Our customers build wafer-processing machines. They want a short motorised lift that they can bolt in, plug in and swap as one unit when it wears out, about 300 a year. It stands upright in clean, dry room air beside the process chamber and raises 5 kg over at least 25 mm, at 80 mm/s or better, coming back to the same height within 0.02 mm. If the power goes, the load may sink slowly but mustn't drop. And sooner or later someone drives it into an end, or into something that's in the way. It has to survive that.

Without its leads, keep it within 280 mm tall, 90 mm wide and 2 kg. One unit has to suit two kinds of mounting. Some builders have two cross bars, each 10 mm wide, 51 long and 25 high, 64 apart on centres; each bar takes two M4 screws 42 apart and a 4 mm dowel 9 mm off its middle. Others hang the unit from a flat plate above, with four M4 on a 36 mm square and two 4 mm dowels midway along opposite sides. The centre of that square is 40.5 mm in front of the bars. The customer's load arm lies flat on top of whatever you give it and takes four M5 screws: two 28 mm apart at 92.5 mm in front of the bars, and two 24 mm apart at 118 mm. The 5 kg is centred over those four screws.

The machine already has the servo drive: 24 V, set up for a 30 W three-phase motor at 3,000 rpm, with about three times rated torque in short bursts and 40 W continuous from the supply. It wants a signal near each end of travel and a home signal. The plugs are fixed too: 4-way for the three phases and earth, 15-way D-sub for motor feedback, 9-way for the sensors.

---

**A load that hangs out in front**

Five kilograms is 50 N, which is little. What sizes the lift is where the load sits. If I put the lifting axis through the centre of the 36 mm square, the arm's screws are 52 and 77.5 mm in front of it, 64.75 mm on average. The payload then tips the guide with 50 N × 64.75 mm = 3.2 N m.

The worse case is the arm caught under something while the drive pushes at its burst torque. That depends on the screw, so I settle the screw first. At 3,000 rpm a 2 mm lead gives 100 mm/s. A 1 mm lead gives 50 and misses the 80 asked. I take a ground ball screw, 8 × 2. The payload needs 50 × 2 / (2000π × 0.9) = 0.018 N m, and a 30 W motor gives 0.095 rated and 0.28 peak. Turned into thrust, that is 269 N and 792 N. A jam at the middle of the arm's screws therefore puts 792 × 64.75 mm = 51 N m on the guide, and one at the outer screws 61 N m.

A plain trapezoidal screw would hold the load without power. It also slides, wears and sheds dust beside a wafer chamber, and its play grows. I choose the ball screw and accept that it runs back.

For the guide I compare two round shafts with one wide rail. With bushes 40 mm apart on two 8 mm shafts, 61 N m puts about 770 N on each bush, and such a bush is rated near 400 N static. One wide four-row profile rail, 33 mm across with a 54 mm block, can be bought with a static pitch rating of 62 N m. That rating goes into the purchase specification, because not every block of this size reaches it. It covers a slow jam only; for a collision the check below asks for a stronger guide.

**Motor in line, and no powered brake**

Folding the motor back beside the screw would shorten the unit, but the sensors already make it 77.6 mm wide and a 25 mm motor outside one cover takes it to 31 + 25 + 38.8 = 95, past the 90 allowed. In front it would be in the arm's way, and behind it would meet the bars. In line, the length is 246 mm, so in line it is. A slit clamp coupling, 19 × 27 and good for 1 N m, joins the 5 mm motor shaft to the 4.5 mm screw stub.

A holding brake needs two more cores, and the 4-way plug has none to spare. So I ask the host for a normally closed relay that shorts the motor windings at a stop or a loss of mains. I estimate that the load then sinks at under 10 mm/s.

**The frame between two plates**

The block is 54 mm long and travels 32 mm between stops. With 2 mm in reserve at each end, the end plates stand 90 mm apart. One trough milled from solid would start as 115 × 59 × 71 mm and lose about two thirds of itself to chips, with bearing seats that are hard to reach. I use three pieces of 6061-T6 instead: a base 10 mm thick, a near plate of 15 and a far plate of 10, doweled and screwed together. At 300 a year they are milled from stock, with no tooling to pay back.

The plates would stand up from the base on one edge only, so a 7 mm tie rod in 303 joins them on the other side of the screw. It bottoms in a 2 mm socket at each end and so keeps the plates 90 mm apart there too. It runs through a 9 × 8 mm tunnel under the load bracket, 0.5 mm clear above and below.

The near plate holds two opposed angular contact bearings, 6 × 15 × 5, behind a turned retainer. They take thrust both ways. The far bearing, a 696, slides in its bore, so the screw can grow with heat. A turned and milled housing carries the motor by way of an adapter plate. Holes in the housing reach both coupling clamps, so the motor comes off without disturbing the screw.

**Carriage and bracket**

The carriage is milled from 6061-T6, 49 mm long and 53 wide. A lip locates it on the block's reference side. The nut sits in a bore 0.5 mm larger than its body, so it can settle on the screw's own line before its flange is tightened.

The bracket is a one-piece T with a 9.5 mm blade. A bolted blade would put a joint at the most loaded section. In a jam at the outer row, bending at the blade's root is 792 × 47.5 / (49 × 9.5² / 6) = 51 MPa, and 92 in the collision estimated below, against about 275 at yield for 6061-T6. The blade is thick mainly to be stiff and to sink the M5 heads.

**Running into the ends**

Software limits come first. Then two slot sensors trip 30 mm apart, and 1 mm past each trip a pair of polyurethane bumpers touches. The bumpers are level with the screw, so motor thrust against them doesn't tip the guide. A pair gives about 1,000 N/mm, so peak thrust squeezes it 0.8 mm. A free fall over the whole stroke, with 5 kg and half a kilogram of carriage, is 1.7 J and squeezes it about 1.9 mm. Metal meets at 2 mm. That is close.

**Sensors and leads**

Sensors stay on the frame and bent flags ride on the carriage, so no lead flexes. The limit sensors slide 2.5 mm either way on their rail; the home sensor is fixed on the other side. The sensors reach 8.75 mm behind the base, which the 25 mm bars allow, and their leads pass between the bars. Three phases and earth fill the motor plug, and three sensors with three cores each fill the 9-way. Black 5052 covers, 1.5 mm thick, close the sides and are cut open where flags and sensors pass.

**Putting it together**

Rail and block go on the base first, pressed against a shoulder, then the carriage. The screw passes through the carriage. The near plate follows with its bearings, retainer and housing already fitted, then spacer and locknut, tie rod and far plate. At mid stroke the nut's flange is tightened through four 3.5 mm holes in the far plate. Coupling, motor, bracket, sensors and covers come last. For service, once the arm is unbolted, the whole unit comes off with four screws and three plugs.

**Check against the brief**

- Travel: met, 30 mm between trips.
- Speed: met, 100 mm/s.
- Payload: met, 269 N rated thrust, or 184 with the spindle brake named below, against 50 N, and 3.2 N m on a 62 N m guide.
- Repeat within 0.02 mm: to be tested. The weight keeps the nut's play on one side, but 10 K of warming moves 80 mm of screw by about 0.009 mm, and the spindle brake will add heat.
- Size: met as drawn, 246 mm tall and 77.6 mm wide over the sensors; open with the spindle brake, the stronger guide and the bumper reserve named below.
- Mass: met as drawn, under 1.65 kg without leads; open with the same three changes.
- Both mountings and the arm's holes: met. The base has four M4 at 64 × 42 mm and two 4 mm dowel holes 9 mm off the middle. The far plate has four M4 and two 4 mm dowel holes on the 36 mm square, 40.5 mm in front of the bars. The blade's holes are 28 mm apart at 92.5 mm and 24 apart at 118.
- Signals and plugs: met, two limit sensors and a home sensor, and the three plugs asked for.
- Supply: lifting takes 50 N × 0.1 m/s / 0.9 = 5.6 W at the shaft, plus 0.03 × 314 = 9.4 W for that brake, well within 40 W. At the motor's full 30 W the draw is to be measured.
- No drop at power loss: missed. As drawn the load sinks slowly only with the host's relay, and that is still to be tested. With the motor plug out the load falls freely, so the lift must be parked on its bumpers first. The spindle therefore needs a magnetic hysteresis brake, which drags all the time and takes no cores. Load and carriage turn the screw back with at most 54 × 2 / (2000π) = 0.017 N m, so 0.03 holds them even without the relay and with a heavier guide block. Still to be worked out are where it sits on the spindle, how it sheds its 9.4 W, and whether it and the stronger guide can share the 34 mm of height that is left.
- Driven into an end: to be tested. Steady peak thrust takes 0.8 of the 2 mm. If it acts in full from the first touch it takes twice that, 1.6, before the speed adds its share, and the free fall takes nearly all of it. The load also stops 64.75 mm off the bumpers' line, so each hard stop tips the guide. Before release the bumpers need more reserve before metal meets, and the tipping has to be worked out against the guide's rating.
- Driven into an obstacle: missed. At peak torque a slow jam at the outer screws gives 61 N m on 62, with no reserve, and an arm caught farther out overloads the guide. A full-speed collision is worse: I estimate that it adds up to 630 N. Even with torque held to rated, 899 N × 77.5 mm = 70 N m at the outer screws. At the middle of the pattern it is 58. The fitting instructions set the drive's torque limit to the rated 0.095 N m. That brings a slow jam at the outer screws down to 269 N × 77.5 mm = 21 N m, and after the payload and the spindle brake it leaves 0.095 - 0.018 - 0.03 = 0.047 N m for getting up to speed. They also ask for a block that has been hit hard to be checked. A setting can be lost, so I size the guide for peak torque. At peak torque the collision gives (792 + 630) × 77.5 mm = 110 N m, partly a guess, so the guide must give way to one rated 1.5 times that, 165 N m. It will cost width, height and mass, and whether it fits behind the nut must still be checked. The ball screw, its thrust bearings and the frame's screwed joints see up to the same 1,422 N. That they bear it isn't shown yet and must be worked out too. How far out the arm can be caught is a question for the customer.
- Clean air: to be tested. The frame is open, and only the block's seals and the bearing shields hold the grease in.
- 300 a year: suits milling, turning and laser cutting; not costed.

**Not in the model yet**

- Spindle brake: holds up release, because a hand may be under the load.
- Stronger guide: holds up release too, because one hard collision can ruin the present one.
- More bumper reserve: holds up release as well, because a hard stop now comes close to metal on metal.

design.py (build123d, millimetres) builds the pieces and their assembly, and ends with product, the parts list, where each made piece names the folder of its shop programs. Its other words: bodies: what moves as one, the first standing still; joins: how the copies of a body hold; joints: a tree, each at 0 in the pose drawn; stops: copies that meet at the end of a range; couples: gears, screws, belts and cables; cables: drawn only; order: each copy with the way it comes from, and how far; show: about six seconds of the product at work; stands: false if it is held, hung or bolted down; mounted: what a wall, door or bench holds; part_of: the larger machine; in_place: wound, tied or threaded where it sits; carries: the load of its use; yearly: how many are made in a year; spec: the ratings, loads, sizes and flows of such a product; drives: what moves each axis; tools: tool points with their payload; unit: two parts of one bought reducer or screw. Part 1 of 2:

FILE: design.py
"""Single-axis servo lift: motor, coupling and ball screw in line, a wide profile rail and a T bracket.

x runs along the screw from the outer face of the near end plate. y and z are measured from the screw axis:
the bracket points to -y, the base lies at +y, the limit sensors stand at +z.
"""

import math

from build123d import *


PX, NX, PY, NY, PZ, NZ = (1, 0, 0), (-1, 0, 0), (0, 1, 0), (0, -1, 0), (0, 0, 1), (0, 0, -1)
BOTH = (1, -1)
AXIS_HEIGHT = 40

# Metric coarse threads, clearance holes and counterbores
PITCH = {2.5: 0.45, 3: 0.5, 4: 0.7}
CORE = {2.5: 2.05, 3: 2.5, 4: 3.3}
CLEAR = {2.5: 2.9, 3: 3.4, 4: 4.5}
CBORE = {2.5: 5, 3: 6, 4: 7.5}
RUN_OUT = 2  # pitches of drilled hole under a blind thread
LEAD_IN = 0.3
REAM_STOCK, REAM_RUN_OUT = 0.2, 0.6  # a blind reamed hole is drilled this much smaller and deeper
DOWEL_D, DOWEL_L, DOWEL_DEPTH, DOWEL_SLOT = 3, 10, 5.5, 1  # each pair meets one hole and one slot


def circle_of(diameter, angles):
    return [(diameter / 2 * math.cos(math.radians(a)), diameter / 2 * math.sin(math.radians(a))) for a in angles]


def corners(a, b, centre=0):
    return [(centre + i * a / 2, j * b / 2) for i, j in ((1, 1), (-1, 1), (-1, -1), (1, -1))]


# Frame
FRAME_L, FRAME_W, FRAME_TOP, FRAME_BOTTOM = 115, 59, -31, 40
NEAR_T, FAR_T = 15, 10
FAR_X = FRAME_L - FAR_T
BASE_L, BASE_W, BASE_TOP = FAR_X - NEAR_T, 51, 30.5
BASE_X = NEAR_T + BASE_L / 2
MOUNT_Y = FRAME_BOTTOM + 0.5  # the base stands proud of plates, covers and rails
BASE_MID = 35
END_SCREWS = [(BASE_MID, z) for z in (-16.5, 0, 16.5)]
NEAR_DOWELS, FAR_DOWELS = ([(BASE_MID + 0.5, side * pitch / 2) for side in (-1, 1)] for pitch in (16, 14))  # unlike, so the base fits one way round
NEAR_CBORE, FAR_CBORE, END_THREAD = 5, 4.5, 8
TIE_D, TIE_Y = 7, -25
TIE_SEAT, TIE_PLAY, TIE_SPIGOT_L, TIE_CLEAR, TIE_THREAD = 2, 0.1, 3, 4.3, 10  # each end bottoms in a socket, round an ISO 273 fine hole
TIE_FLATS, TIE_FLATS_L = 6, 8  # for a spanner, under the bracket's foot
TIE_L = BASE_L + 2 * TIE_SEAT
PLATE_SCREWS = END_SCREWS + [(TIE_Y, 0)]

# Two ways to the host, each by four M4 and two 4 H7 dowel holes
MOUNT_THREAD, MOUNT_PIN_D, MOUNT_PIN_DEPTH = 6.5, 4, 6
FACE_PITCH = 36  # on a flat plate, by the far end plate's outer face, beyond which nothing stands
FACE_HOLES, FACE_PINS = corners(FACE_PITCH, FACE_PITCH), [(0, side * FACE_PITCH / 2) for side in BOTH]
MOUNT_PITCH = 64  # or by the base, on two cross bars 10 wide and 25 high, between which the sensor leads pass
MOUNT_HOLES, MOUNT_PINS = corners(MOUNT_PITCH, 42), [(end * MOUNT_PITCH / 2, 9) for end in BOTH]

# Covers
COVER_T, COVER_R, COVER_LEG, WINDOW_Y = 1.5, 1.5, 9.5, 12
COVER_INSET, COVER_SCREW_Y = 5, (-24.5, 34.5)
COVER_THREAD, COVER_SET_BACK = 5.5, 0.3  # the covers' ends stay behind the plates' outer faces

# Guide: wide four-row profile rail, size 17, with one block; the reference side of both lies at -z
RAIL_W, RAIL_H, RAIL_L, GUIDE_H = 33, 9.3, BASE_L - 1, 17
TRACK_R, TRACKS = 1.2, (2, 5)  # two ball tracks a flank, below the rail's top
SEAT_Y, SEAT_PLAY = BASE_TOP + 1, 0.4
DATUM_H, DATUM_W = 2, 4  # the rail lies against a shoulder on the base, the block against a lip of the carriage
RAIL_SCREWS, RAIL_THREAD, RAIL_CBORE = corners(40, 18), 7.5, 4.5  # tapped rail with two rows of M4, screwed from below
BLOCK_X, BLOCK_L, BLOCK_W, BLOCK_H, BLOCK_STEEL_L, BLOCK_STEEL_H, SEAL_T = 44, 54, 50, 14.5, 38, 7, 1
BLOCK_Y = SEAT_Y - GUIDE_H
SEAL_PEG, SEAL_PEGS = 2, [(BLOCK_Y + 8, side * 21) for side in BOTH]
BLOCK_SCREWS, BLOCK_THREAD = corners(15, 29, BLOCK_X), 5.2

# Ball screw 8 x 2 with a flanged nut
SCREW_D, SCREW_LEAD, BALL_D, JOURNAL_D, COLLAR_D, COLLAR_L = 8, 2, 1.2, 6, 9.5, 3
STUB_D, STUB_L, LOCK_PITCH, LOCK_THREAD_L = 4.5, 7.5, 0.75, 7.5
GROOVE_D, GROOVE_W, CLIP_T, TAIL_L = 5.7, 0.8, 0.7, 8.5
TAIL_KEY, TAIL_KEY_DEPTH = 3, 3.5  # a hex key holds the screw against the locknut, or winds the lift by hand
NUT_D, NUT_L, NUT_FLANGE_D, NUT_FLANGE_T, NUT_FLATS = 14, 16, 27, 4, 18
NUT_SCREWS, NUT_THREAD = circle_of(21, (60, 120, 240, 300)), 7
NUT_ACCESS_D = 3.5  # a hex driver reaches the nut's screws through the far plate

# Bearings: a clamped angular contact pair in the near plate, a floating 696 in the far plate
BEARING_D, BEARING_W, SHOULDER_D, SHOULDER_T = 15, 5, 12.5, 2
PAIR_END = NEAR_T - SHOULDER_T
PAIR_X = PAIR_END - 2 * BEARING_W
FAR_BEARING_X = FAR_X + 1
RECESS_DEPTH = 1.5  # pilot of the coupling housing
RETAINER_D, RETAINER_T, RETAINER_GAP, RETAINER_PLAY = 24.5, 3, 0.4, 0.05
RETAINER_SPIGOT = PAIR_X - RECESS_DEPTH + RETAINER_GAP
RETAINER_SCREWS, RETAINER_THREAD = circle_of(20, (0, 90, 180, 270)), 6
SPACER_L, SPACER_BORE, LOCKNUT_L, LOCKNUT_FLATS = 5, 6.05, 5, 10
LOCKNUT_X = PAIR_X - SPACER_L
STUB_X = LOCKNUT_X + 1 - LOCK_THREAD_L

# Coupling housing, coupling and motor adapter
HOUSING_D, BARREL_L, FLANGE_T, FLANGE_W, FLANGE_R = 36, 24.5, 12.5, 39, 1.5
HOUSING_L = BARREL_L + FLANGE_T
HOUSING_BORE, PILOT_PLAY = 25, 0.02
HOUSING_SCREWS, HOUSING_CBORE, HOUSING_THREAD = circle_of(30.5, (45, 135, 225, 315)), 6, 5.5
ACCESS_D, ACCESS_X, CLAMP_OFFSET = 5, -12, 6
COUPLING_D, COUPLING_L, CLAMP_SEAT = 19, 27, 3.5
COUPLING_X = STUB_X  # the coupling stops on the screw's shoulder
CLAMP_INSET = COUPLING_X - ACCESS_X
MOTOR_ACCESS_X = COUPLING_X - COUPLING_L + CLAMP_INSET  # two holes in the flange's back reach the motor's clamp
ADAPTER_H, ADAPTER_W, ADAPTER_T, ADAPTER_SCREWS = 38, 30, 7.5, corners(31, 24)
ADAPTER_SPIGOT, ADAPTER_CBORE = 2, 3.2
MOTOR_X = -HOUSING_L - ADAPTER_T

# Servo motor, 25 mm class: pilot 20, shaft 5, two M3 on a 28 circle
MOTOR_W, MOTOR_R, MOTOR_FLANGE_T, MOTOR_FRAME_END, MOTOR_L, CAP_L = 25, 1.5, 5.3, 42.7, 47.5, 38.5
MOTOR_PILOT_D, MOTOR_PILOT_L, SHAFT_D, SHAFT_L = 20, 2.5, 5, 16
MOTOR_SCREWS, MOTOR_THREAD = circle_of(28, (45, 225)), 7
MOTOR_BOLTS = [(-y, z) for y, z in MOTOR_SCREWS]
STATOR_D, STATOR_BORE, ROTOR_D, STACK_X, STACK_L, WINDING_L = 22, 12, 11.4, -10, 28, 3
MOTOR_BEARING_D, MOTOR_BEARING_W, MOTOR_BEARINGS = 11, 4, (-1, -43)
CAP_W, CAP_TOP, CAP_BOTTOM, CAP_WALL = 22, -15, 11, 1.2
DISC_X, BOARD_X = -MOTOR_L - 9, -MOTOR_L - 13
LEAD_COVER_X, LEAD_COVER_L, LEAD_COVER_W, LEAD_COVER_H, LEAD_PAD_H = -28.5, 15.5, 19, 5, 1
MOTOR_LIP_T, MOTOR_LUG_W = 1.3, 4  # the end bracket's lip and lugs, on which the encoder cap sits
ENCODER_EXIT_Y, CORE_EXIT_Y, CORE_EXITS = 4.5, -15, (3.3, 1.1, -1.1, -3.3)

# Carriage and bracket
FOOT_X, FOOT_W, FOOT_TOP, FOOT_Y = BLOCK_X, 49, -30, -21
FOOT_L = BLOCK_L
BLADE_X, BLADE_T, BLADE_TIP, BLADE_TIP_R, BLADE_EDGE_R, BLADE_ROOT_R = 28.5, 9.5, -86.5, 2, 0.8, 1
BLADE_HOLES = [(y, side * pitch / 2) for y, pitch in ((-52, 28), (-77.5, 24)) for side in BOTH]
BLADE_CBORE_D = 10.5
BLADE_HOLE_D, BLADE_CBORE_DEPTH = 5.5, 5.5  # for M5 cap screws
FOOT_SCREWS, FOOT_CBORE = corners(41, 26, FOOT_X), 4.2
FOOT_THREAD, FOOT_DOWELS = 8.5, [(26, 20.5), (63, 20.5)]
TIE_GROOVE_W, TIE_GROOVE_Y = TIE_D + 2, TIE_Y - TIE_D / 2 - 0.5
CARRIAGE_L, CARRIAGE_W, CARRIAGE_STEP, CARRIAGE_STEP_H = 49, 53, 2, 4
LIP_Y, LIP_PLAY = BLOCK_Y + DATUM_H, 0.3  # the lip at +z stands clear of the block
CARRIAGE_NEAR, CARRIAGE_FAR = FOOT_X - CARRIAGE_L / 2, FOOT_X + CARRIAGE_L / 2
CARRIAGE_CBORE = 10
POCKET_DEPTH, POCKET_H, POCKET_W, POCKET_R = 7.5, NUT_FLATS + 1, NUT_FLANGE_D + 1, 4.5
NUT_X, NUT_BORE_DEPTH, SCREW_WAY_D = CARRIAGE_FAR - POCKET_DEPTH, 13, 11
NUT_BORE_D = NUT_D + 0.5  # the nut centres itself on the screw before its flange is tightened
BUMPER_D, BUMPER_L, BUMPER_DEPTH, BUMPERS = 10, 8, 3.5, [(0, -20), (0, 20)]  # level with the screw
BUMPER_LIP_D, BUMPER_LIP_L = BUMPER_D - 0.8, 1.5  # a ring at the seat's mouth bites into the bumper
BUMPER_PROUD = BUMPER_L - BUMPER_DEPTH
STROKE = [NEAR_T - CARRIAGE_NEAR + BUMPER_PROUD, FAR_X - CARRIAGE_FAR - BUMPER_PROUD]

# Sensor rails, sensors and flags
STRIP_L, STRIP_H, STRIP_T = BASE_L - 0.4, FRAME_BOTTOM - BASE_TOP, (FRAME_W - BASE_W) / 2
STRIP_Y, STRIP_SCREW_PITCH = BASE_TOP + STRIP_H / 2, 79
STRIP_THREAD, STRIP_RUN_OUT = 4.75, 1.5  # drilled short, to stay clear of the end screws' threads
RIB_L, RIB_W, RIB_H = 70, 1.2, 1
SENSOR_PITCH, SENSOR_TRAVEL, HOME_GAP = 12, 5, 4.5
SENSOR_T, SENSOR_H, SENSOR_TIP, SENSOR_REAR, SENSOR_BOSS, SENSOR_LEAD_Z = 4, 9.3, -15, 9, 14, 7
EAR_L, EAR_W, EAR_T, SLOT_Z, SLOT_W, SLOT_ROOT, PRONG_T = 18, 6.8, 2.5, 0.8, 5, -5.1, 3.5
SLOT_NUT_L, SLOT_NUT_W, SLOT_NUT_T = 17, 5, 2.5
NUT_WAY_L, NUT_WAY_W, NUT_WAY_DEPTH, NUT_WAY_R = SLOT_NUT_L + SENSOR_TRAVEL + 1.5, SLOT_NUT_W + 0.6, SLOT_NUT_T + 0.5, 1.6
FLAG_X, FLAG_W, FLAG_T, FLAG_R, FLAG_RISE, FLAG_LEG_Y, FLAG_TIP = 50, 6.4, 1, 1, 6.8, 13.5, 29
FLAG_SCREW_Y, FLAG_PITCH, FLAG_TRAVEL, FLAG_FOOT_L, FLAG_FOOT_W, FLAG_THREAD = 7.5, 18, 5, 30, 8, 6
OVERRUN = 1  # from each limit's trip to its bumpers
SENSOR_X = (FLAG_X - FLAG_W / 2 + STROKE[0] + OVERRUN, FLAG_X + FLAG_W / 2 + STROKE[1] - OVERRUN)

# Leads
ENCODER_LEAD_D, SLEEVE_D, CORE_D, SENSOR_LEAD_D = 6.3, 7, 1.8, 2.7


def drill_depth(d, thread, run_out=RUN_OUT):
    return thread + run_out * PITCH[d]


def on_x(x, spots):
    return [(x, y, z) for y, z in spots]


def on_y(y, spots):
    return [(x, y, z) for x, z in spots]


def facing(points, way):
    """Places whose z axis points along way."""
    return [Location(Plane(point, z_dir=way)) for point in points]


def across_x(x):
    """Sketch plane with y to the right and z up."""
    return Plane.YZ.offset(x)


def across_y(y):
    """Sketch plane with x to the right and z up; it looks toward -y."""
    return Plane.XZ.offset(-y)


def tapped_holes(points, way, d, thread, run_out=RUN_OUT):
    with Locations(*facing(points, way)):
        Hole(d / 2, thread)
        Hole(CORE[d] / 2, drill_depth(d, thread, run_out))


def screw_holes(points, way, d, cbore):
    with Locations(*facing(points, way)):
        CounterBoreHole(CLEAR[d] / 2, CBORE[d] / 2, cbore)


def seats(points, way, d, depth):
    """Reamed or bored holes with a lead-in."""
    with Locations(*facing(points, way)):
        Hole(d / 2, depth)
        Cone(d / 2, d / 2 + LEAD_IN, LEAD_IN, align=(Align.CENTER, Align.CENTER, Align.MAX), mode=Mode.SUBTRACT)


def pin_holes(points, way, d=DOWEL_D, depth=DOWEL_DEPTH):
    seats(points, way, d, depth)
    with Locations(*facing(points, way)):
        Hole((d - REAM_STOCK) / 2, depth + REAM_RUN_OUT)


def hole_and_slot(points, way):
    """Takes a pair of dowels: the slot points at the hole."""
    hole, slot = map(Vector, points)
    pin_holes([hole], way)
    with BuildSketch(Plane(slot, x_dir=slot - hole, z_dir=way)) as mouth:
        SlotCenterToCenter(DOWEL_SLOT, DOWEL_D + 2 * LEAD_IN)
    with BuildSketch(Plane(slot, x_dir=slot - hole, z_dir=way).offset(-LEAD_IN)) as throat:
        SlotCenterToCenter(DOWEL_SLOT, DOWEL_D)
    loft([mouth.sketch, throat.sketch], ruled=True, mode=Mode.SUBTRACT)
    extrude(throat.sketch, LEAD_IN - DOWEL_DEPTH, mode=Mode.SUBTRACT)


def turned(profile):
    """A half section of (x, diameter) points, to be revolved about x."""
    with BuildSketch() as section:
        Polygon(*[(x, d / 2) for x, d in profile], align=None)
    return section.sketch


def cover_threads(x, side):
    return [(x, y, side * FRAME_W / 2) for y in COVER_SCREW_Y]


def strip_threads(side):
    return [(end * STRIP_SCREW_PITCH / 2, STRIP_Y, side * BASE_W / 2) for end in BOTH]


def flag_threads(side):
    return [(FLAG_X + end * FLAG_PITCH / 2, FLAG_SCREW_Y, side * CARRIAGE_W / 2) for end in BOTH]


def tie_seat(inner, outer, way, cbore):
    """The tie rod's socket in a plate's inner face, which looks along way, and its screw's hole from the outer face."""
    seats([(inner, TIE_Y, 0)], way, TIE_D, TIE_SEAT)
    with Locations(*facing([(outer, TIE_Y, 0)], -Vector(way))):
        CounterBoreHole(TIE_CLEAR / 2, CBORE[4] / 2, cbore)


# ---------------------------------------------------------------- made pieces


def make_base():
    """Origin: on the screw axis, at mid length."""
    with BuildPart() as base:
        with BuildSketch(across_y(MOUNT_Y)):
            Rectangle(BASE_L, BASE_W)
        extrude(amount=MOUNT_Y - BASE_TOP)
        with BuildSketch(across_y(SEAT_Y)), Locations((0, SEAT_PLAY / 2)):
            Rectangle(BASE_L, RAIL_W + SEAT_PLAY)
        extrude(amount=SEAT_Y - BASE_TOP, mode=Mode.SUBTRACT)
        with BuildSketch(across_y(SEAT_Y)), Locations((0, -RAIL_W / 2)):
            Rectangle(BASE_L, DATUM_W, align=(Align.CENTER, Align.MAX))
        extrude(amount=DATUM_H)
        screw_holes(on_y(MOUNT_Y, RAIL_SCREWS), PY, 4, RAIL_CBORE)
        tapped_holes(on_y(MOUNT_Y, MOUNT_HOLES), PY, 4, MOUNT_THREAD)
        pin_holes(on_y(MOUNT_Y, MOUNT_PINS), PY, MOUNT_PIN_D, MOUNT_PIN_DEPTH)
        for side, dowels in zip(BOTH, (FAR_DOWELS, NEAR_DOWELS)):
            pin_holes(on_x(side * BASE_L / 2, dowels), (side, 0, 0))
            tapped_holes(on_x(side * BASE_L / 2, END_SCREWS), (side, 0, 0), 4, END_THREAD)
            tapped_holes(strip_threads(side), (0, 0, side), 3, STRIP_THREAD, STRIP_RUN_OUT)
    return base.part


def plate_outline():
    with BuildSketch(Plane.YZ) as outline, Locations(((FRAME_TOP + FRAME_BOTTOM) / 2, 0)):
        Rectangle(FRAME_BOTTOM - FRAME_TOP, FRAME_W)
    return outline.sketch


def make_near_plate():
    """Origin: on the screw axis, in the face toward the motor."""
    with BuildPart() as plate:
        extrude(plate_outline(), NEAR_T)
        seats([(0, 0, 0)], NX, HOUSING_D, RECESS_DEPTH)
        seats([(RECESS_DEPTH, 0, 0)], NX, BEARING_D, PAIR_END - RECESS_DEPTH)
        with Locations(Plane.YZ):
            Hole(SHOULDER_D / 2)
        tapped_holes(on_x(RECESS_DEPTH, RETAINER_SCREWS), NX, 2.5, RETAINER_THREAD)
        screw_holes(on_x(0, END_SCREWS), NX, 4, NEAR_CBORE)
        tie_seat(NEAR_T, 0, PX, NEAR_CBORE)
        screw_holes(on_x(NEAR_T, HOUSING_SCREWS), PX, 2.5, HOUSING_CBORE)
        hole_and_slot(on_x(NEAR_T, NEAR_DOWELS), PX)
        for side in BOTH:
            tapped_holes(cover_threads(COVER_INSET, side), (0, 0, side), 2.5, COVER_THREAD)
    return plate.part


def make_far_plate():
    """Origin: on the screw axis, in the inner face."""
    with BuildPart() as plate:
        extrude(plate_outline(), FAR_T)
        seats([(0, 0, 0)], NX, BEARING_D, FAR_T)
        with Locations(*facing(on_x(0, NUT_SCREWS), NX)):
            Hole(NUT_ACCESS_D / 2)
        screw_holes(on_x(FAR_T, END_SCREWS), PX, 4, FAR_CBORE)
        tie_seat(0, FAR_T, NX, FAR_CBORE)
        hole_and_slot(on_x(0, FAR_DOWELS), NX)
        tapped_holes(on_x(FAR_T, FACE_HOLES), PX, 4, MOUNT_THREAD)
        pin_holes(on_x(FAR_T, FACE_PINS), PX, MOUNT_PIN_D, MOUNT_PIN_DEPTH)
        for side in BOTH:
            tapped_holes(cover_threads(FAR_T - COVER_INSET, side), (0, 0, side), 2.5, COVER_THREAD)
    return plate.part


def make_tie_rod():
    """Origin: the middle of one end."""
    with BuildPart() as rod:
        with BuildSketch(Plane.YZ):
            Circle((TIE_D - TIE_PLAY) / 2)
        extrude(amount=TIE_L)
        chamfer(rod.edges().filter_by(GeomType.CIRCLE), LEAD_IN)
        with BuildSketch(across_x(TIE_SPIGOT_L)):
            Circle(TIE_D / 2)
        extrude(amount=TIE_L - 2 * TIE_SPIGOT_L)
        with BuildSketch(across_x(TIE_L / 2)):
            Rectangle(TIE_D + 1, TIE_D + 1)
            Rectangle(TIE_D + 1, TIE_FLATS, mode=Mode.SUBTRACT)
        extrude(amount=TIE_FLATS_L / 2, both=True, mode=Mode.SUBTRACT)
        tapped_holes([(0, 0, 0)], NX, 4, TIE_THREAD)
        tapped_holes([(TIE_L, 0, 0)], PX, 4, TIE_THREAD)
    return rod.part


def make_coupling_housing():
    """Origin: on the axis, where the barrel enters the near plate."""
    with BuildPart() as housing:
        with BuildSketch(across_x(-HOUSING_L)):
            RectangleRounded(FLANGE_W, FLANGE_W, FLANGE_R)
        extrude(amount=FLANGE_T)
        with BuildSketch(across_x(-BARREL_L)):
            Circle((HOUSING_D - PILOT_PLAY) / 2)
        extrude(amount=BARREL_L + RECESS_DEPTH)
        chamfer(housing.edges().sort_by(Axis.X)[-1], LEAD_IN)
        seats([(-HOUSING_L, 0, 0)], NX, HOUSING_BORE, HOUSING_L + RECESS_DEPTH)
        tapped_holes(on_x(RECESS_DEPTH, HOUSING_SCREWS), PX, 2.5, HOUSING_THREAD)
        tapped_holes(on_x(-HOUSING_L, ADAPTER_SCREWS), NX, 2.5, HOUSING_THREAD)
        with BuildSketch(), Locations(*[(ACCESS_X, side * CLAMP_OFFSET) for side in BOTH]):
            Circle(ACCESS_D / 2)
        extrude(amount=-HOUSING_D, mode=Mode.SUBTRACT)
        with BuildSketch(across_y(0)), Locations(*[(MOTOR_ACCESS_X, side * CLAMP_OFFSET) for side in BOTH]):
            Circle(ACCESS_D / 2)
        extrude(amount=-FLANGE_W, mode=Mode.SUBTRACT)
    return housing.part


def make_motor_adapter():
    """Origin: on the axis, in the face that takes the motor."""
    with BuildPart() as adapter:
        with BuildSketch(Plane.YZ):
            Rectangle(ADAPTER_H, ADAPTER_W)
        extrude(amount=ADAPTER_T)
        with BuildSketch(across_x(ADAPTER_T)):
            Circle((HOUSING_BORE - PILOT_PLAY) / 2)
        extrude(amount=ADAPTER_SPIGOT)
        chamfer(adapter.edges().sort_by(Axis.X)[-1], LEAD_IN)
        seats([(0, 0, 0)], NX, MOTOR_PILOT_D, ADAPTER_T + ADAPTER_SPIGOT)
        screw_holes(on_x(ADAPTER_T, MOTOR_SCREWS), PX, 3, ADAPTER_CBORE)
        with Locations(*facing(on_x(0, ADAPTER_SCREWS), NX)):
            Hole(CLEAR[2.5] / 2)
    return adapter.part


def make_bearing_retainer():
    """Origin: on the axis, under the screw heads."""
    spigot_d, end = BEARING_D - RETAINER_PLAY, RETAINER_T + RETAINER_SPIGOT
    with BuildPart() as retainer:
        revolve(turned([(0, SHOULDER_D), (0, RETAINER_D), (RETAINER_T, RETAINER_D), (RETAINER_T, spigot_d), (end - LEAD_IN, spigot_d), (end, spigot_d - 2 * LEAD_IN), (end, SHOULDER_D)]), Axis.X)
        with Locations(*facing(on_x(0, RETAINER_SCREWS), NX)):
            Hole(CLEAR[2.5] / 2)
    return retainer.part


def make_bearing_spacer():
    """Origin: the middle of one end."""
    with BuildPart() as spacer:
        with BuildSketch(Plane.YZ):
            Circle(COLLAR_D / 2)
            Circle(SPACER_BORE / 2, mode=Mode.SUBTRACT)
        extrude(amount=SPACER_L)
    return spacer.part


def make_carriage():
    """Origin: on the screw axis, in the near plate's outer face with the lift at zero."""
    with BuildPart() as carriage:
        with BuildSketch(across_y(LIP_Y)), Locations((FOOT_X, 0)):
            Rectangle(CARRIAGE_L, CARRIAGE_W)
        extrude(amount=LIP_Y - FOOT_Y)
        with BuildSketch(across_y(LIP_Y)), Locations((FOOT_X, LIP_PLAY / 2)):
            Rectangle(CARRIAGE_L, BLOCK_W + LIP_PLAY)
        extrude(amount=DATUM_H, mode=Mode.SUBTRACT)
        with BuildSketch(across_y(LIP_Y)), Locations((CARRIAGE_NEAR, 0)):
            Rectangle(2 * CARRIAGE_STEP, CARRIAGE_W)
        extrude(amount=CARRIAGE_STEP_H, mode=Mode.SUBTRACT)
        with BuildSketch(across_x(NUT_X)):
            RectangleRounded(POCKET_H, POCKET_W, POCKET_R)
        extrude(amount=POCKET_DEPTH, mode=Mode.SUBTRACT)
        seats([(NUT_X, 0, 0)], PX, NUT_BORE_D, NUT_BORE_DEPTH)
        with Locations(across_x(NUT_X)):
            Hole(SCREW_WAY_D / 2)
        tapped_holes(on_x(NUT_X, NUT_SCREWS), PX, 3, NUT_THREAD)
        screw_holes(on_y(FOOT_Y, BLOCK_SCREWS), NY, 4, CARRIAGE_CBORE)
        tapped_holes(on_y(FOOT_Y, FOOT_SCREWS), NY, 4, FOOT_THREAD)
        pin_holes(on_y(FOOT_Y, FOOT_DOWELS), NY)
        for side in BOTH:
            end = FOOT_X + side * CARRIAGE_L / 2
            seats(on_x(end, BUMPERS), (side, 0, 0), BUMPER_LIP_D, BUMPER_DEPTH)
            with BuildSketch(across_x(end - side * BUMPER_DEPTH)), Locations(*BUMPERS):
                Circle(BUMPER_D / 2)
            extrude(amount=side * (BUMPER_DEPTH - BUMPER_LIP_L), mode=Mode.SUBTRACT)
            tapped_holes(flag_threads(side), (0, 0, side), 2.5, FLAG_THREAD)
    return carriage.part


def make_bracket():
    """Origin: as the carriage's."""
    with BuildPart() as bracket:
        with BuildSketch(across_y(FOOT_TOP)), Locations((BLADE_X + BLADE_T / 2, 0)):
            RectangleRounded(BLADE_T, FOOT_W, BLADE_EDGE_R)
        extrude(amount=FOOT_TOP - BLADE_TIP)
        with BuildSketch(across_x(BLADE_X)), Locations((BLADE_TIP / 2, 0)):
            RectangleRounded(-BLADE_TIP, FOOT_W, BLADE_TIP_R)
        extrude(amount=BLADE_T, mode=Mode.INTERSECT)
        with Locations(*facing(on_x(BLADE_X, BLADE_HOLES), NX)):
            CounterBoreHole(BLADE_HOLE_D / 2, BLADE_CBORE_D / 2, BLADE_CBORE_DEPTH)
        with BuildSketch():
            with Locations((FOOT_X, FOOT_Y)):
                Rectangle(FOOT_L, FOOT_Y - FOOT_TOP, align=(Align.CENTER, Align.MAX))
            with Locations((BLADE_X + BLADE_T / 2, FOOT_TOP - BLADE_ROOT_R)):
                Rectangle(BLADE_T + 2 * BLADE_ROOT_R, BLADE_ROOT_R, align=(Align.CENTER, Align.MIN))
                with GridLocations(BLADE_T + 2 * BLADE_ROOT_R, 0, 2, 1):
                    Circle(BLADE_ROOT_R, mode=Mode.SUBTRACT)
        extrude(amount=FOOT_W / 2, both=True)
        with BuildSketch(across_y(FOOT_Y)), Locations((FOOT_X, 0)):
            Rectangle(FOOT_L, TIE_GROOVE_W)
        extrude(amount=FOOT_Y - TIE_GROOVE_Y, mode=Mode.SUBTRACT)
        screw_holes(on_y(FOOT_TOP, FOOT_SCREWS), NY, 4, FOOT_CBORE)
        hole_and_slot(on_y(FOOT_Y, FOOT_DOWELS), PY)
    return bracket.part


COVER_END = FRAME_L - COVER_SET_BACK
COVER_OUTLINE = [(COVER_SET_BACK, FRAME_TOP), (COVER_END, FRAME_TOP), (COVER_END, FRAME_BOTTOM), (FRAME_L - COVER_LEG, FRAME_BOTTOM), (FRAME_L - COVER_LEG, WINDOW_Y),
                 (COVER_LEG, WINDOW_Y), (COVER_LEG, FRAME_BOTTOM), (COVER_SET_BACK, FRAME_BOTTOM)]
COVER_HOLES = [(x, y) for x in (COVER_INSET, FRAME_L - COVER_INSET) for y in COVER_SCREW_Y]


def make_side_cover():
    """Origin: the near edge, level with the screw axis."""
    with BuildPart() as cover:
        with BuildSketch() as blank:
            Polygon(*COVER_OUTLINE, align=None)
            fillet(blank.vertices(), COVER_R)
            with Locations(*COVER_HOLES):
                Circle(CLEAR[2.5] / 2, mode=Mode.SUBTRACT)
        extrude(amount=COVER_T)
    return cover.part


SENSOR_STATIONS = [x - BASE_X for x in SENSOR_X]
SENSOR_GAP = SENSOR_T + SENSOR_TRAVEL + 0.5
STRIP_HOLES = [(end * STRIP_SCREW_PITCH / 2, 0) for end in BOTH]


def sensor_holes(x):
    return [(x + end * SENSOR_PITCH / 2, 0) for end in BOTH]


def ribbed_strip(stations, gap):
    """A strip whose two ribs guide a sensor's ears; they are cut away where its body crosses."""
    with BuildPart() as strip:
        with BuildSketch():
            Rectangle(STRIP_L, STRIP_H)
            with Locations(*STRIP_HOLES):
                Circle(CLEAR[3] / 2, mode=Mode.SUBTRACT)
        extrude(amount=STRIP_T)
        with BuildSketch(Plane.XY.offset(STRIP_T)):
            Rectangle(RIB_L, STRIP_H)
            Rectangle(RIB_L, STRIP_H - 2 * RIB_W, mode=Mode.SUBTRACT)
            with Locations(*[(x, 0) for x in stations]):
                Rectangle(gap, STRIP_H, mode=Mode.SUBTRACT)
        extrude(amount=RIB_H)
    return strip.part


def make_sensor_rail():
    """Origin: the middle of the face that lies on the base."""
    with BuildPart() as rail:
        add(ribbed_strip(SENSOR_STATIONS, SENSOR_GAP))
        with BuildSketch(), Locations(*[(x, 0) for x in SENSOR_STATIONS]):
            RectangleRounded(NUT_WAY_L, NUT_WAY_W, NUT_WAY_R)
        extrude(amount=NUT_WAY_DEPTH, mode=Mode.SUBTRACT)
        with BuildSketch(), Locations(*[spot for x in SENSOR_STATIONS for spot in sensor_holes(x)]):
            SlotCenterToCenter(SENSOR_TRAVEL, CLEAR[2.5])  # under the ears
        extrude(amount=STRIP_T, mode=Mode.SUBTRACT)
    return rail.part


def make_home_sensor_rail():
    """Takes the home sensor at mid length. Origin: as the sensor rail's."""
    with BuildPart() as rail:
        add(ribbed_strip([0], HOME_GAP))
        with Locations(*sensor_holes(0)):
            Hole(2.5 / 2)
    return rail.part


def make_slot_nut():
    with BuildPart() as nut:
        with BuildSketch():
            RectangleRounded(SLOT_NUT_L, SLOT_NUT_W, NUT_WAY_R)
        extrude(amount=SLOT_NUT_T)
        with Locations(*sensor_holes(0)):
            Hole(2.5 / 2)
    return nut.part


def make_flag():
    """Origin: under the foot, midway between its slots."""
    leg, tip = FLAG_LEG_Y - FLAG_SCREW_Y, FLAG_TIP - FLAG_SCREW_Y
    with BuildPart() as flag:
        with BuildSketch(Plane.YZ) as side:
            Polygon((0, 0), (leg + FLAG_T, 0), (leg + FLAG_T, FLAG_RISE), (tip, FLAG_RISE), (tip, FLAG_RISE + FLAG_T), (leg, FLAG_RISE + FLAG_T), (leg, FLAG_T), (0, FLAG_T), align=None)
            fillet([v for v in side.vertices() if 0 < v.X < tip and FLAG_T / 2 < v.Y < FLAG_RISE + FLAG_T / 2], FLAG_R)
            fillet([v for v in side.vertices() if (round(v.X, 3), round(v.Y, 3)) in ((leg + FLAG_T, 0), (leg, FLAG_RISE + FLAG_T))], FLAG_R + FLAG_T)
        extrude(amount=FLAG_W / 2, both=True)
        with BuildSketch():
            RectangleRounded(FLAG_FOOT_L, FLAG_FOOT_W, FLAG_R)
            with GridLocations(FLAG_PITCH, 0, 2, 1):
                SlotCenterToCenter(FLAG_TRAVEL, CLEAR[2.5], mode=Mode.SUBTRACT)
        extrude(amount=FLAG_T)
    return flag.part


def make_bumper():
    with BuildPart() as bumper:
        with BuildSketch():
            Circle(BUMPER_D / 2)
        extrude(amount=BUMPER_L)
    return bumper.part


# ---------------------------------------------------------------- bought pieces


def rail_section(play):
    """The rail across x, with its ball tracks."""
    with BuildSketch(Plane.YZ) as section:
        with Locations((SEAT_Y - RAIL_H / 2, 0)):
            Rectangle(RAIL_H + 2 * play, RAIL_W + 2 * play)
        chamfer(section.vertices(), 0.5)
        with Locations(*[(SEAT_Y - RAIL_H + down, side * (RAIL_W / 2 + 0.4)) for down in TRACKS for side in BOTH]):
            Circle(TRACK_R - play, mode=Mode.SUBTRACT)
    return section.sketch


def make_guide_rail():
    with BuildPart() as rail:
        extrude(rail_section(0), RAIL_L / 2, both=True)
        with Locations(*facing(on_y(SEAT_Y, RAIL_SCREWS), PY)):
            Hole(4 / 2, RAIL_THREAD)
    return rail.part


def block_steel():
    with BuildSketch(Plane.YZ) as section:
        with Locations((BLOCK_Y, 0)):
            Rectangle(BLOCK_STEEL_H, BLOCK_W, align=(Align.MIN, Align.CENTER))
            Rectangle(BLOCK_H, BLOCK_W - 8, align=(Align.MIN, Align.CENTER))
    return section.sketch


def make_guide_block():
    with BuildPart() as block:
        extrude(block_steel(), BLOCK_STEEL_L / 2, both=True)
        extrude(rail_section(0.05), BLOCK_L, both=True, mode=Mode.SUBTRACT)
        with Locations(*facing([(x - BLOCK_X, BLOCK_Y, z) for x, z in BLOCK_SCREWS], NY)):
            Hole(4 / 2, BLOCK_THREAD)
    return block.part


def make_guide_ball_return():
    """The block's resin frame: end caps and return channels, set back from the steel's faces."""
    width = BLOCK_W - 0.4
    with BuildPart() as frame:
        with BuildSketch(Plane.YZ), Locations((BLOCK_Y + BLOCK_H, 0)):
            Rectangle(BLOCK_H - 0.3, width, align=(Align.MAX, Align.CENTER))
        extrude(amount=BLOCK_L / 2 - SEAL_T, both=True)
        extrude(block_steel(), BLOCK_STEEL_L / 2, both=True, mode=Mode.SUBTRACT)
        extrude(rail_section(0.3), BLOCK_L, both=True, mode=Mode.SUBTRACT)
        for side in BOTH:
            with Locations(*facing([(end * (BLOCK_STEEL_L / 2 + 1.5), BLOCK_Y + 5, side * width / 2) for end in BOTH], (0, 0, side))):
                Hole(0.6, 1.5)  # grease ports
            with Locations(*facing(on_x(side * (BLOCK_L / 2 - SEAL_T), SEAL_PEGS), (side, 0, 0))):
                Hole(SEAL_PEG / 2, SEAL_PEG + 0.5)
    return frame.part


def make_guide_seal():
    with BuildPart() as seal:
        with BuildSketch(Plane.YZ), Locations((BLOCK_Y + BLOCK_H, 0)):
            Rectangle(BLOCK_H - 0.6, BLOCK_W - 0.6, align=(Align.MAX, Align.CENTER))
        extrude(amount=SEAL_T)
        extrude(rail_section(0.1), SEAL_T, mode=Mode.SUBTRACT)
        with BuildSketch(Plane.YZ), Locations(*SEAL_PEGS):
            Circle(SEAL_PEG / 2)
        extrude(amount=-SEAL_PEG)
    return seal.part


def ball_track():
    """One right-hand turn of the screw's groove."""
    with BuildPart() as track:
        with BuildLine() as path:
            Helix(SCREW_LEAD, SCREW_LEAD, SCREW_D / 2 + 0.15, direction=PX)
        start = path.line @ 0
        with BuildSketch(Plane(start, x_dir=PX, z_dir=Vector(PX).cross(start))):
            Circle(BALL_D / 2 + 0.05)
        sweep(path=path.line, is_frenet=True)
    return track.part


def make_ball_screw():
    """Origin: as the near plate's."""
    start, groove, end = PAIR_END + COLLAR_L, FAR_BEARING_X + BEARING_W, FAR_BEARING_X + TAIL_L
    track = ball_track()
    with BuildPart() as screw:
        revolve(turned([
            (STUB_X - STUB_L, 0), (STUB_X - STUB_L, STUB_D - 2 * LEAD_IN), (STUB_X - STUB_L + LEAD_IN, STUB_D), (STUB_X, STUB_D),
            (STUB_X, JOURNAL_D - 2 * LEAD_IN), (STUB_X + LEAD_IN, JOURNAL_D), (PAIR_END, JOURNAL_D), (PAIR_END, COLLAR_D), (start, COLLAR_D),
            (start, SCREW_D), (FAR_BEARING_X, SCREW_D), (FAR_BEARING_X, JOURNAL_D), (groove, JOURNAL_D), (groove, GROOVE_D),
            (groove + GROOVE_W, GROOVE_D), (groove + GROOVE_W, JOURNAL_D), (end - LEAD_IN, JOURNAL_D), (end, JOURNAL_D - 2 * LEAD_IN), (end, 0)]), Axis.X)
        with Locations(*[(start + 1.5 + k * SCREW_LEAD, 0, 0) for k in range(int((FAR_BEARING_X - start - 3) / SCREW_LEAD))]):
            add(track, mode=Mode.SUBTRACT)
        with BuildSketch(across_x(end)):
            RegularPolygon(TAIL_KEY / 2, 6, major_radius=False)
        extrude(amount=-TAIL_KEY_DEPTH, mode=Mode.SUBTRACT)
    return screw.part


def make_ball_nut():
    """Origin: on the axis, in the flange's seating face."""
    with BuildPart() as nut:
        with BuildSketch(Plane.YZ):
            Circle(NUT_FLANGE_D / 2)
            Rectangle(NUT_FLATS, NUT_FLANGE_D + 1, mode=Mode.INTERSECT)
            with Locations(*NUT_SCREWS):
                Circle(CLEAR[3] / 2, mode=Mode.SUBTRACT)
        extrude(amount=NUT_FLANGE_T)
        with BuildSketch(Plane.YZ):
            Circle(NUT_D / 2)
        extrude(amount=NUT_FLANGE_T - NUT_L)
        chamfer(nut.edges().sort_by(Axis.X)[0], LEAD_IN)
        with Locations(Plane.YZ):
            Hole(SCREW_D / 2 + 0.05)
    return nut.part


def make_ring(bore, outside, width):
    """A bearing ring along z."""
    with BuildPart() as ring:
        with BuildSketch():
            Circle(outside / 2)
            Circle(bore / 2, mode=Mode.SUBTRACT)
        extrude(amount=width)
        chamfer(ring.edges().filter_by(GeomType.CIRCLE), 0.15)
    return ring.part


def make_shielded_ring(inner):
    """The outer ring along z, in one with its balls, cage and shields"""
    with BuildPart() as ring:
        add(make_ring(SHOULDER_D - 0.3, BEARING_D, BEARING_W))
        with BuildSketch(Plane.XY.offset(0.3)):
            Circle(SHOULDER_D / 2)
            Circle(inner / 2 + 0.05, mode=Mode.SUBTRACT)
        extrude(amount=BEARING_W - 0.6)
    return ring.part


def make_locknut():
    with BuildPart() as nut:
        with BuildSketch():
            RegularPolygon(LOCKNUT_FLATS / 2, 6, major_radius=False)
        extrude(amount=LOCKNUT_L - 1.2)
        Cylinder(COLLAR_D / 2, LOCKNUT_L, align=(Align.CENTER, Align.CENTER, Align.MIN))
        Hole(JOURNAL_D / 2)
    return nut.part


def make_circlip():
    """DIN 471, for a 6 mm shaft."""
    with BuildPart() as clip:
        with BuildSketch():
            with Locations((-0.3, 0)):
                Circle(3.9)
            with Locations((4.2, 1.3), (4.2, -1.3)):
                Circle(1.3)
                Circle(0.55, mode=Mode.SUBTRACT)
            Circle(GROOVE_D / 2, mode=Mode.SUBTRACT)
            Rectangle(7, 0.7, align=(Align.MIN, Align.CENTER), mode=Mode.SUBTRACT)
        extrude(amount=CLIP_T)
    return clip.part


SCREW_CLAMP = [(-CLAMP_INSET, side * CLAMP_OFFSET, -CLAMP_SEAT) for side in BOTH]
MOTOR_CLAMP = [(CLAMP_INSET - COUPLING_L, CLAMP_SEAT, side * CLAMP_OFFSET) for side in BOTH]
CLAMP_SCREWS, CLAMP_SLIT = facing(SCREW_CLAMP, NZ) + facing(MOTOR_CLAMP, PY), 0.8


def make_coupling():
    """Slit coupling with two split hubs, a quarter turn apart. Origin: the middle of the end toward the screw."""
    hub = 2 * CLAMP_INSET + 0.5
    with BuildPart() as coupling:
        revolve(turned([(0, STUB_D), (0, COUPLING_D), (-COUPLING_L, COUPLING_D), (-COUPLING_L, SHAFT_D), (hub - COUPLING_L, SHAFT_D), (hub - COUPLING_L, 8), (-hub, 8), (-hub, STUB_D)]), Axis.X)
        with Locations(Location(), Location((-COUPLING_L, 0, 0), (90, 0, 0))):
            Box(2 * hub, COUPLING_D + 1, CLAMP_SLIT, mode=Mode.SUBTRACT)
        for k in range(4):
            with Locations(Location((-COUPLING_L / 2 + 2.2 * (k - 1.5), 0, 0), (90 * k, 0, 0))), Locations((0, 0, COUPLING_D / 2 - 3)):
                Box(0.6, COUPLING_D + 1, COUPLING_D, mode=Mode.SUBTRACT)
        with Locations(*CLAMP_SCREWS):
            Hole(2.5 / 2)
            Hole(CLEAR[2.5] / 2, CLAMP_SEAT)
            Cylinder(2.4, COUPLING_D, align=(Align.CENTER, Align.CENTER, Align.MIN), mode=Mode.SUBTRACT)
    return coupling.part


def make_motor_case():
    """Flange, frame and end bracket. Origin of all the motor's parts: the middle of the flange face."""
    room, seam = (STACK_X + WINDING_L + 0.5, STACK_X - STACK_L - WINDING_L - 0.5), 0.2
    with BuildPart() as case:
        with BuildSketch(Plane.YZ):
            RectangleRounded(MOTOR_W, MOTOR_W, MOTOR_R)
        extrude(amount=-MOTOR_L)
        for x in (-MOTOR_FLANGE_T, -MOTOR_FRAME_END):
            with BuildSketch(across_x(x)):
                Rectangle(MOTOR_W + 1, MOTOR_W + 1)
                RectangleRounded(MOTOR_W - 2 * seam, MOTOR_W - 2 * seam, MOTOR_R, mode=Mode.SUBTRACT)
            extrude(amount=seam / 2, both=True, mode=Mode.SUBTRACT)
        extrude(across_x(-MOTOR_L) * cap_section(0), MOTOR_LIP_T)  # its cut corners let a 4 mm driver pass to the adapter's screws
        with BuildSketch(across_x(-MOTOR_L)):
            with Locations((CAP_BOTTOM, 0)):
                Rectangle(MOTOR_LUG_W, CAP_W, align=(Align.MAX, Align.CENTER))
            add(cap_section(0), mode=Mode.SUBTRACT)
        extrude(amount=-MOTOR_LIP_T)
        with BuildSketch(across_y(-MOTOR_W / 2)), Locations((LEAD_COVER_X - LEAD_COVER_L / 2, 0)):
            RectangleRounded(LEAD_COVER_L, LEAD_COVER_W, 1)
        extrude(amount=LEAD_PAD_H)
        with BuildSketch(Plane.YZ):
            Circle((MOTOR_PILOT_D - PILOT_PLAY) / 2)
        extrude(amount=MOTOR_PILOT_L)
        with BuildSketch(Plane.YZ), Locations(*[(y * 1.15, z * 1.15) for y, z in MOTOR_BOLTS]):
            RectangleRounded(8, 8, 2.5)
        extrude(amount=-3, mode=Mode.SUBTRACT)
        with Locations(*facing(on_x(-3, MOTOR_BOLTS), PX)):
            Cylinder(1.9, 2.2, align=(Align.CENTER, Align.CENTER, Align.MIN))  # heads of the tie bolts
        with Locations(*facing(on_x(0, MOTOR_SCREWS), PX)):
            Hole(3 / 2, MOTOR_THREAD)
        front, rear = MOTOR_BEARINGS
        revolve(turned([(MOTOR_PILOT_L, 0), (MOTOR_PILOT_L, 7), (front, 7), (front, MOTOR_BEARING_D), (room[0], MOTOR_BEARING_D), (room[0], STATOR_D), (room[1], STATOR_D),
                        (room[1], MOTOR_BEARING_D), (rear - MOTOR_BEARING_W, MOTOR_BEARING_D), (rear - MOTOR_BEARING_W, 7), (-MOTOR_L, 7), (-MOTOR_L, 0)]), Axis.X, mode=Mode.SUBTRACT)
    return case.part


def make_motor_stator():
    """The stack with its end windings"""
    front, rear = STACK_X, STACK_X - STACK_L
    with BuildPart() as stator:
        revolve(turned([(front, STATOR_BORE), (front, STATOR_BORE + 1), (front + WINDING_L, STATOR_BORE + 2), (front + WINDING_L, STATOR_D - 3), (front, STATOR_D - 2), (front, STATOR_D), (rear, STATOR_D),
                        (rear, STATOR_D - 2), (rear - WINDING_L, STATOR_D - 3), (rear - WINDING_L, STATOR_BORE + 2), (rear, STATOR_BORE + 1), (rear, STATOR_BORE)]), Axis.X)
    return stator.part


def make_motor_rotor():
    """Shaft, magnets and code disc"""
    front, rear = MOTOR_BEARINGS[0] - MOTOR_BEARING_W, MOTOR_BEARINGS[1]
    with BuildPart() as rotor:
        revolve(turned([(SHAFT_L, 0), (SHAFT_L, SHAFT_D - 2 * LEAD_IN), (SHAFT_L - LEAD_IN, SHAFT_D), (front, SHAFT_D), (front, SHAFT_D + 1), (STACK_X, SHAFT_D + 1), (STACK_X, ROTOR_D),
                        (STACK_X - STACK_L, ROTOR_D), (STACK_X - STACK_L, SHAFT_D + 1), (rear, SHAFT_D + 1), (rear, SHAFT_D), (DISC_X, SHAFT_D), (DISC_X, 16), (DISC_X - 1, 16), (DISC_X - 1, 0)]), Axis.X)
    return rotor.part


def cap_section(inset):
    with BuildSketch() as section:
        with Locations(((CAP_TOP + CAP_BOTTOM) / 2, 0)):
            Rectangle(CAP_BOTTOM - CAP_TOP - 2 * inset, CAP_W - 2 * inset)
        chamfer(section.vertices().group_by(Axis.X)[0], 2.3 - inset / 2)
        chamfer(section.vertices().group_by(Axis.X)[-1], 3.5 - inset / 2)
    return section.sketch


def make_encoder_cap():
    end, clamp = -MOTOR_L - CAP_L, 8
    with BuildPart() as cap:
        extrude(across_x(-MOTOR_L) * cap_section(0), -CAP_L)
        extrude(across_x(-MOTOR_L) * cap_section(CAP_WALL), clamp + 1 - CAP_L, mode=Mode.SUBTRACT)
        with BuildSketch(across_x(end)), Locations(*[(CAP_TOP, side * CAP_W / 2) for side in BOTH]):
            Rectangle(7, 11)
        extrude(amount=clamp - 1, mode=Mode.SUBTRACT)
        for side in BOTH:
            with Locations((end + clamp - 2, -7, side * CAP_W / 2)):
                Box(4, 8, 1, mode=Mode.SUBTRACT)  # catch of the cable clamp
        with Locations(*facing([(end + 3.5, CAP_TOP + 3.5, side * 8.3) for side in BOTH], NY)):
            Cylinder(1.9, 1.6, align=(Align.CENTER, Align.CENTER, Align.MIN))  # clamp screws
        with Locations(*facing([(-MOTOR_L - 2.3, CAP_TOP, side * 3.5) for side in BOTH], NY)):
            Cylinder(1.4, 0.6)  # cap screws
        with Locations(*facing([(end, ENCODER_EXIT_Y, 0)], NX)):
            Cylinder(4.8, 1.6)
            Hole(ENCODER_LEAD_D / 2 + 0.1, clamp + 2)
    return cap.part


def make_encoder_board():
    """Read head and line driver"""
    with BuildPart() as board:
        extrude(across_x(BOARD_X) * cap_section(CAP_WALL), -1)
        with Locations((BOARD_X + 1, -6, 0)):
            Box(2, 5, 6)
        with Locations((BOARD_X - 3, ENCODER_EXIT_Y, 0)):
            Box(4, 7, 9)
    return board.part


def make_lead_cover():
    top, sole, rear = -MOTOR_W / 2 - LEAD_COVER_H, -MOTOR_W / 2 - LEAD_PAD_H, LEAD_COVER_X - LEAD_COVER_L
    with BuildPart() as cover:
        with BuildSketch() as side:
            Polygon((rear, sole), (rear, top + 1.5), (LEAD_COVER_X - 3, top), (LEAD_COVER_X, top), (LEAD_COVER_X, sole), align=None)
            fillet(side.vertices().group_by(Axis.Y)[0].sort_by(Axis.X)[-1], 1)
        extrude(amount=LEAD_COVER_W / 2, both=True)
        with BuildSketch(across_y(sole)), Locations((LEAD_COVER_X - LEAD_COVER_L / 2, 0)):
            RectangleRounded(LEAD_COVER_L, LEAD_COVER_W, 1)
        extrude(amount=LEAD_COVER_H, mode=Mode.INTERSECT)
        with Locations(*facing([(LEAD_COVER_X - 8, top + 0.7, side * 6) for side in BOTH], NY)):
            Cylinder(1.8, 2)  # cover screws
        with Locations(*facing([(LEAD_COVER_X, CORE_EXIT_Y, z) for z in CORE_EXITS], PX)):
            Hole(CORE_D / 2 + 0.05, 5)
    return cover.part


def make_sensor():
    """Slim slot photosensor. Origin: under the ears, midway between their holes."""
    low, edge = SLOT_Z - PRONG_T, -STRIP_H / 2 - 0.35
    with BuildPart() as sensor:
        with BuildSketch(Plane.YZ):
            Polygon((SENSOR_TIP, low), (edge, low), (edge, 0), (EAR_W / 2 + 1, 0), (SENSOR_REAR, SENSOR_LEAD_Z - 2.3), (SENSOR_REAR, SENSOR_H), (SENSOR_TIP + 1, SENSOR_H), (SENSOR_TIP, SENSOR_H - 1),
                    (SENSOR_TIP, SLOT_Z + SLOT_W), (SLOT_ROOT + 0.6, SLOT_Z + SLOT_W), (SLOT_ROOT + 0.6, SLOT_Z), (SENSOR_TIP, SLOT_Z), align=None)
        extrude(amount=SENSOR_T / 2, both=True)
        with BuildSketch():
            RectangleRounded(EAR_L, EAR_W, 2)
            with Locations(*sensor_holes(0)):
                Circle(CLEAR[2.5] / 2, mode=Mode.SUBTRACT)
        extrude(amount=EAR_T)
        with BuildSketch(across_y(SENSOR_BOSS)), Locations((0, SENSOR_LEAD_Z)):
            Circle(SENSOR_T / 2 - 0.1)
            Circle(SENSOR_LEAD_D / 2 + 0.05, mode=Mode.SUBTRACT)
        extrude(amount=SENSOR_BOSS - SENSOR_REAR)
    return sensor.part


DSUB_T, DSUB_L, DSUB_BODY_W, DSUB_FLANGE_W, DSUB_JACK_PITCH = 15, 44, 26, 39.2, 33.3  # D-sub shell size A

def make_encoder_plug():
    """Origin of each plug: where its lead enters; it mates toward +x."""
    neck, flare, ear, seam = 5.5, 14, DSUB_L - 9, 0.3
    hood_screws = [(flare + 3.5, side * (DSUB_BODY_W / 2 - 2.3)) for side in BOTH]
    with BuildPart() as plug:
        with BuildSketch() as outline:
            with BuildLine():
                Polyline((flare, DSUB_BODY_W / 2), (ear, DSUB_BODY_W / 2), (ear, DSUB_FLANGE_W / 2), (ear + 4.5, DSUB_FLANGE_W / 2), (ear + 4.5, DSUB_BODY_W / 2 - 0.5), (DSUB_L, DSUB_BODY_W / 2 - 1), (DSUB_L, 0))
                RadiusArc((0, neck), (flare, DSUB_BODY_W / 2), -24)
                Line((0, 0), (0, neck))
                mirror(about=Plane.XZ)
            make_face()
        extrude(amount=DSUB_T / 2, both=True)
        chamfer(plug.edges().group_by(Axis.Z)[-1] + plug.edges().group_by(Axis.Z)[0], 0.6)
        with BuildSketch():
            add(outline.sketch)
            offset(amount=-seam, kind=Kind.INTERSECTION, mode=Mode.SUBTRACT)
        extrude(amount=seam / 2, both=True, mode=Mode.SUBTRACT)  # seam of the hood's halves
        with BuildSketch():
            with BuildLine():
                Polyline((flare, DSUB_T + 0.5), (0, DSUB_T + 0.5), (0, DSUB_T / 2 - 0.3))
                RadiusArc((0, DSUB_T / 2 - 0.3), (flare, DSUB_T + 0.5), -24)
            make_face()
        revolve(axis=Axis.X, mode=Mode.SUBTRACT)  # the neck blends toward the round lead
        with Locations((ear - 4.5, 0, DSUB_T / 2), (ear - 4.5, 0, -DSUB_T / 2)):
            Box(4.5, 17, 0.4, mode=Mode.SUBTRACT)  # sunk panel
        with Locations((DSUB_L, 0, DSUB_T / 2), (DSUB_L, 0, -DSUB_T / 2)):
            Box(5, DSUB_BODY_W, 1.4, mode=Mode.SUBTRACT)  # step of the nose
        with Locations(*[(ear + 3, side * (DSUB_FLANGE_W / 2 - 2), z * DSUB_T / 2) for side in BOTH for z in BOTH]):
            Box(8, 8.4, 4, mode=Mode.SUBTRACT)
        for face in BOTH:
            with BuildSketch(Plane.XY.offset(face * DSUB_T / 2)), Locations(*[(x, y * 1.15) for x, y in hood_screws]):
                SlotOverall(9, 5.6, rotation=90)
            extrude(amount=-3 * face, mode=Mode.SUBTRACT)
            with Locations(*[(x, y, face * (DSUB_T / 2 - 2.2)) for x, y in hood_screws]):
                Cylinder(2, 1.6)  # hood screws
                with Locations((0, 0, face * 0.8)):
                    Box(2.4, 0.6, 1.2, mode=Mode.SUBTRACT)
                    Box(0.6, 2.4, 1.2, mode=Mode.SUBTRACT)
        with Locations(*facing([(ear + 3, side * DSUB_JACK_PITCH / 2, 0) for side in BOTH], PX)):
            Cylinder(1.4, 14)
            with Locations((0, 0, -4.5)):
                Cylinder(2.6, 3)  # jack screws
        with BuildSketch(across_x(DSUB_L)):
            Trapezoid(22, 8, 80)
        extrude(amount=-4, mode=Mode.SUBTRACT)
        with Locations(*facing([(0, 0, 0)], NX)):
            Hole(ENCODER_LEAD_D / 2 + 0.1, 8)
    return plug.part


MOTOR_PLUG_PINS = corners(4.2, 4.2)


def make_motor_plug():
    """Four ways on a 4.2 mm grid, with a latch."""
    with BuildPart() as plug:
        with BuildSketch(Plane.YZ):
            RectangleRounded(10, 10, 0.5)
        extrude(amount=11)
        with BuildSketch(across_x(11)), Locations(*MOTOR_PLUG_PINS):
            RectangleRounded(3.7, 3.7, 0.6)
        extrude(amount=8)
        with Locations((9, 0, 5.8)):
            Box(2, 3.4, 1.6)
        with Locations((10, 0, 7.1)):
            Box(12, 3.4, 1)
        with Locations(*facing(on_x(0, MOTOR_PLUG_PINS), NX)):
            Hole(CORE_D / 2 + 0.3, 6)
    return plug.part


SENSOR_PLUG_W, SENSOR_PLUG_T, HOOD_L, SENSOR_PLUG_L = 16, 13, 25, 28


def make_sensor_plug_hood():
    with BuildPart() as hood:
        with BuildSketch(across_x(4)):
            RectangleRounded(SENSOR_PLUG_W + 1.5, SENSOR_PLUG_T + 1, 1)
        extrude(amount=HOOD_L - 4)
        with BuildSketch(Plane.YZ):
            RectangleRounded(12, 10, 3)
        extrude(amount=4)
        with Locations((14, SENSOR_PLUG_W / 2 + 3, 0)):
            Box(6, 6, 3)  # lug for a tie
        with Locations((HOOD_L, 0, SENSOR_PLUG_T / 2 + 0.5)):
            Box(6, 6.5, 2, mode=Mode.SUBTRACT)
        with Locations(*facing([(0, 0, 0)], NX)):
            Hole(SENSOR_LEAD_D + 0.4, HOOD_L)
    return hood.part


def make_sensor_plug():
    """Nine ways, with a latch on top."""
    with BuildPart() as plug:
        with BuildSketch(across_x(HOOD_L)):
            RectangleRounded(SENSOR_PLUG_W, SENSOR_PLUG_T, 0.6)
        extrude(amount=SENSOR_PLUG_L)
        with Locations((HOOD_L + 12, 0, SENSOR_PLUG_T / 2 + 0.6)):
            Box(24, 6, 1.2)
            with Locations((9, 0, 0.6)):
                Box(3, 4, 1.2, mode=Mode.SUBTRACT)
        with BuildSketch(across_x(HOOD_L + SENSOR_PLUG_L)), GridLocations(4.2, 4.2, 3, 3):
            Rectangle(3.2, 3.2)
        extrude(amount=-9, mode=Mode.SUBTRACT)
    return plug.part


BUNDLE = {"encoder": (-3.5, 4.6), "sleeve": (0.5, 10), "sensors": (4, 8)}


def make_cable_tie():
    """As drawn tight round the leads, which run along x."""
    with BuildPart() as tie:
        with BuildSketch(Plane.YZ) as loop:
            Polygon(*reversed(BUNDLE.values()), align=None)
            offset(amount=SLEEVE_D / 2 + 0.1)
            bundle = loop.sketch_local
            offset(amount=1)
            add(bundle, mode=Mode.SUBTRACT)
        extrude(amount=1.25, both=True)
        with Locations((0, -9.3, 4.6)):
            Box(4.6, 4, 4.6)
    return tie.part


def make_cap_screw(d, length):
    """ISO 4762."""
    head, key = {2.5: (4.5, 2), 3: (5.5, 2.5), 4: (7, 3)}[d]
    with BuildPart() as screw:
        Cylinder(head / 2, d, align=(Align.CENTER, Align.CENTER, Align.MIN))
        chamfer(screw.edges().sort_by(Axis.Z)[-1], d / 10)
        Cylinder(d / 2, length, align=(Align.CENTER, Align.CENTER, Align.MAX))
        chamfer(screw.edges().sort_by(Axis.Z)[0], 0.12 * d)
        with BuildSketch(Plane.XY.offset(d)):
            RegularPolygon(key / 2, 6, major_radius=False)
        extrude(amount=-0.55 * d, mode=Mode.SUBTRACT)
    return screw.part


def make_button_screw(d, length):
    """ISO 7380."""
    head, height, key = {2.5: (4.7, 1.4, 1.5), 3: (5.7, 1.65, 2)}[d]
    with BuildPart() as screw:
        with BuildSketch(Plane.XZ):
            with BuildLine():
                Polyline((0.22 * head, height), (0, height), (0, -length), (0.38 * d, -length), (d / 2, 0.12 * d - length), (d / 2, 0), (head / 2, 0), (head / 2, 0.15 * height))
                RadiusArc((head / 2, 0.15 * height), (0.22 * head, height), -0.6 * head)
            make_face()
        revolve(axis=Axis.Z)
        with BuildSketch(Plane.XY.offset(height)):
            RegularPolygon(key / 2, 6, major_radius=False)
        extrude(amount=-0.65 * height, mode=Mode.SUBTRACT)
    return screw.part


def make_dowel():
    """ISO 2338."""
    with BuildPart() as dowel:
        Cylinder(DOWEL_D / 2, DOWEL_L, align=(Align.CENTER, Align.CENTER, Align.MIN))
        chamfer(dowel.edges().filter_by(GeomType.CIRCLE), LEAD_IN)
    return dowel.part


# ---------------------------------------------------------------- assembly

AXIS = Location((0, 0, AXIS_HEIGHT))
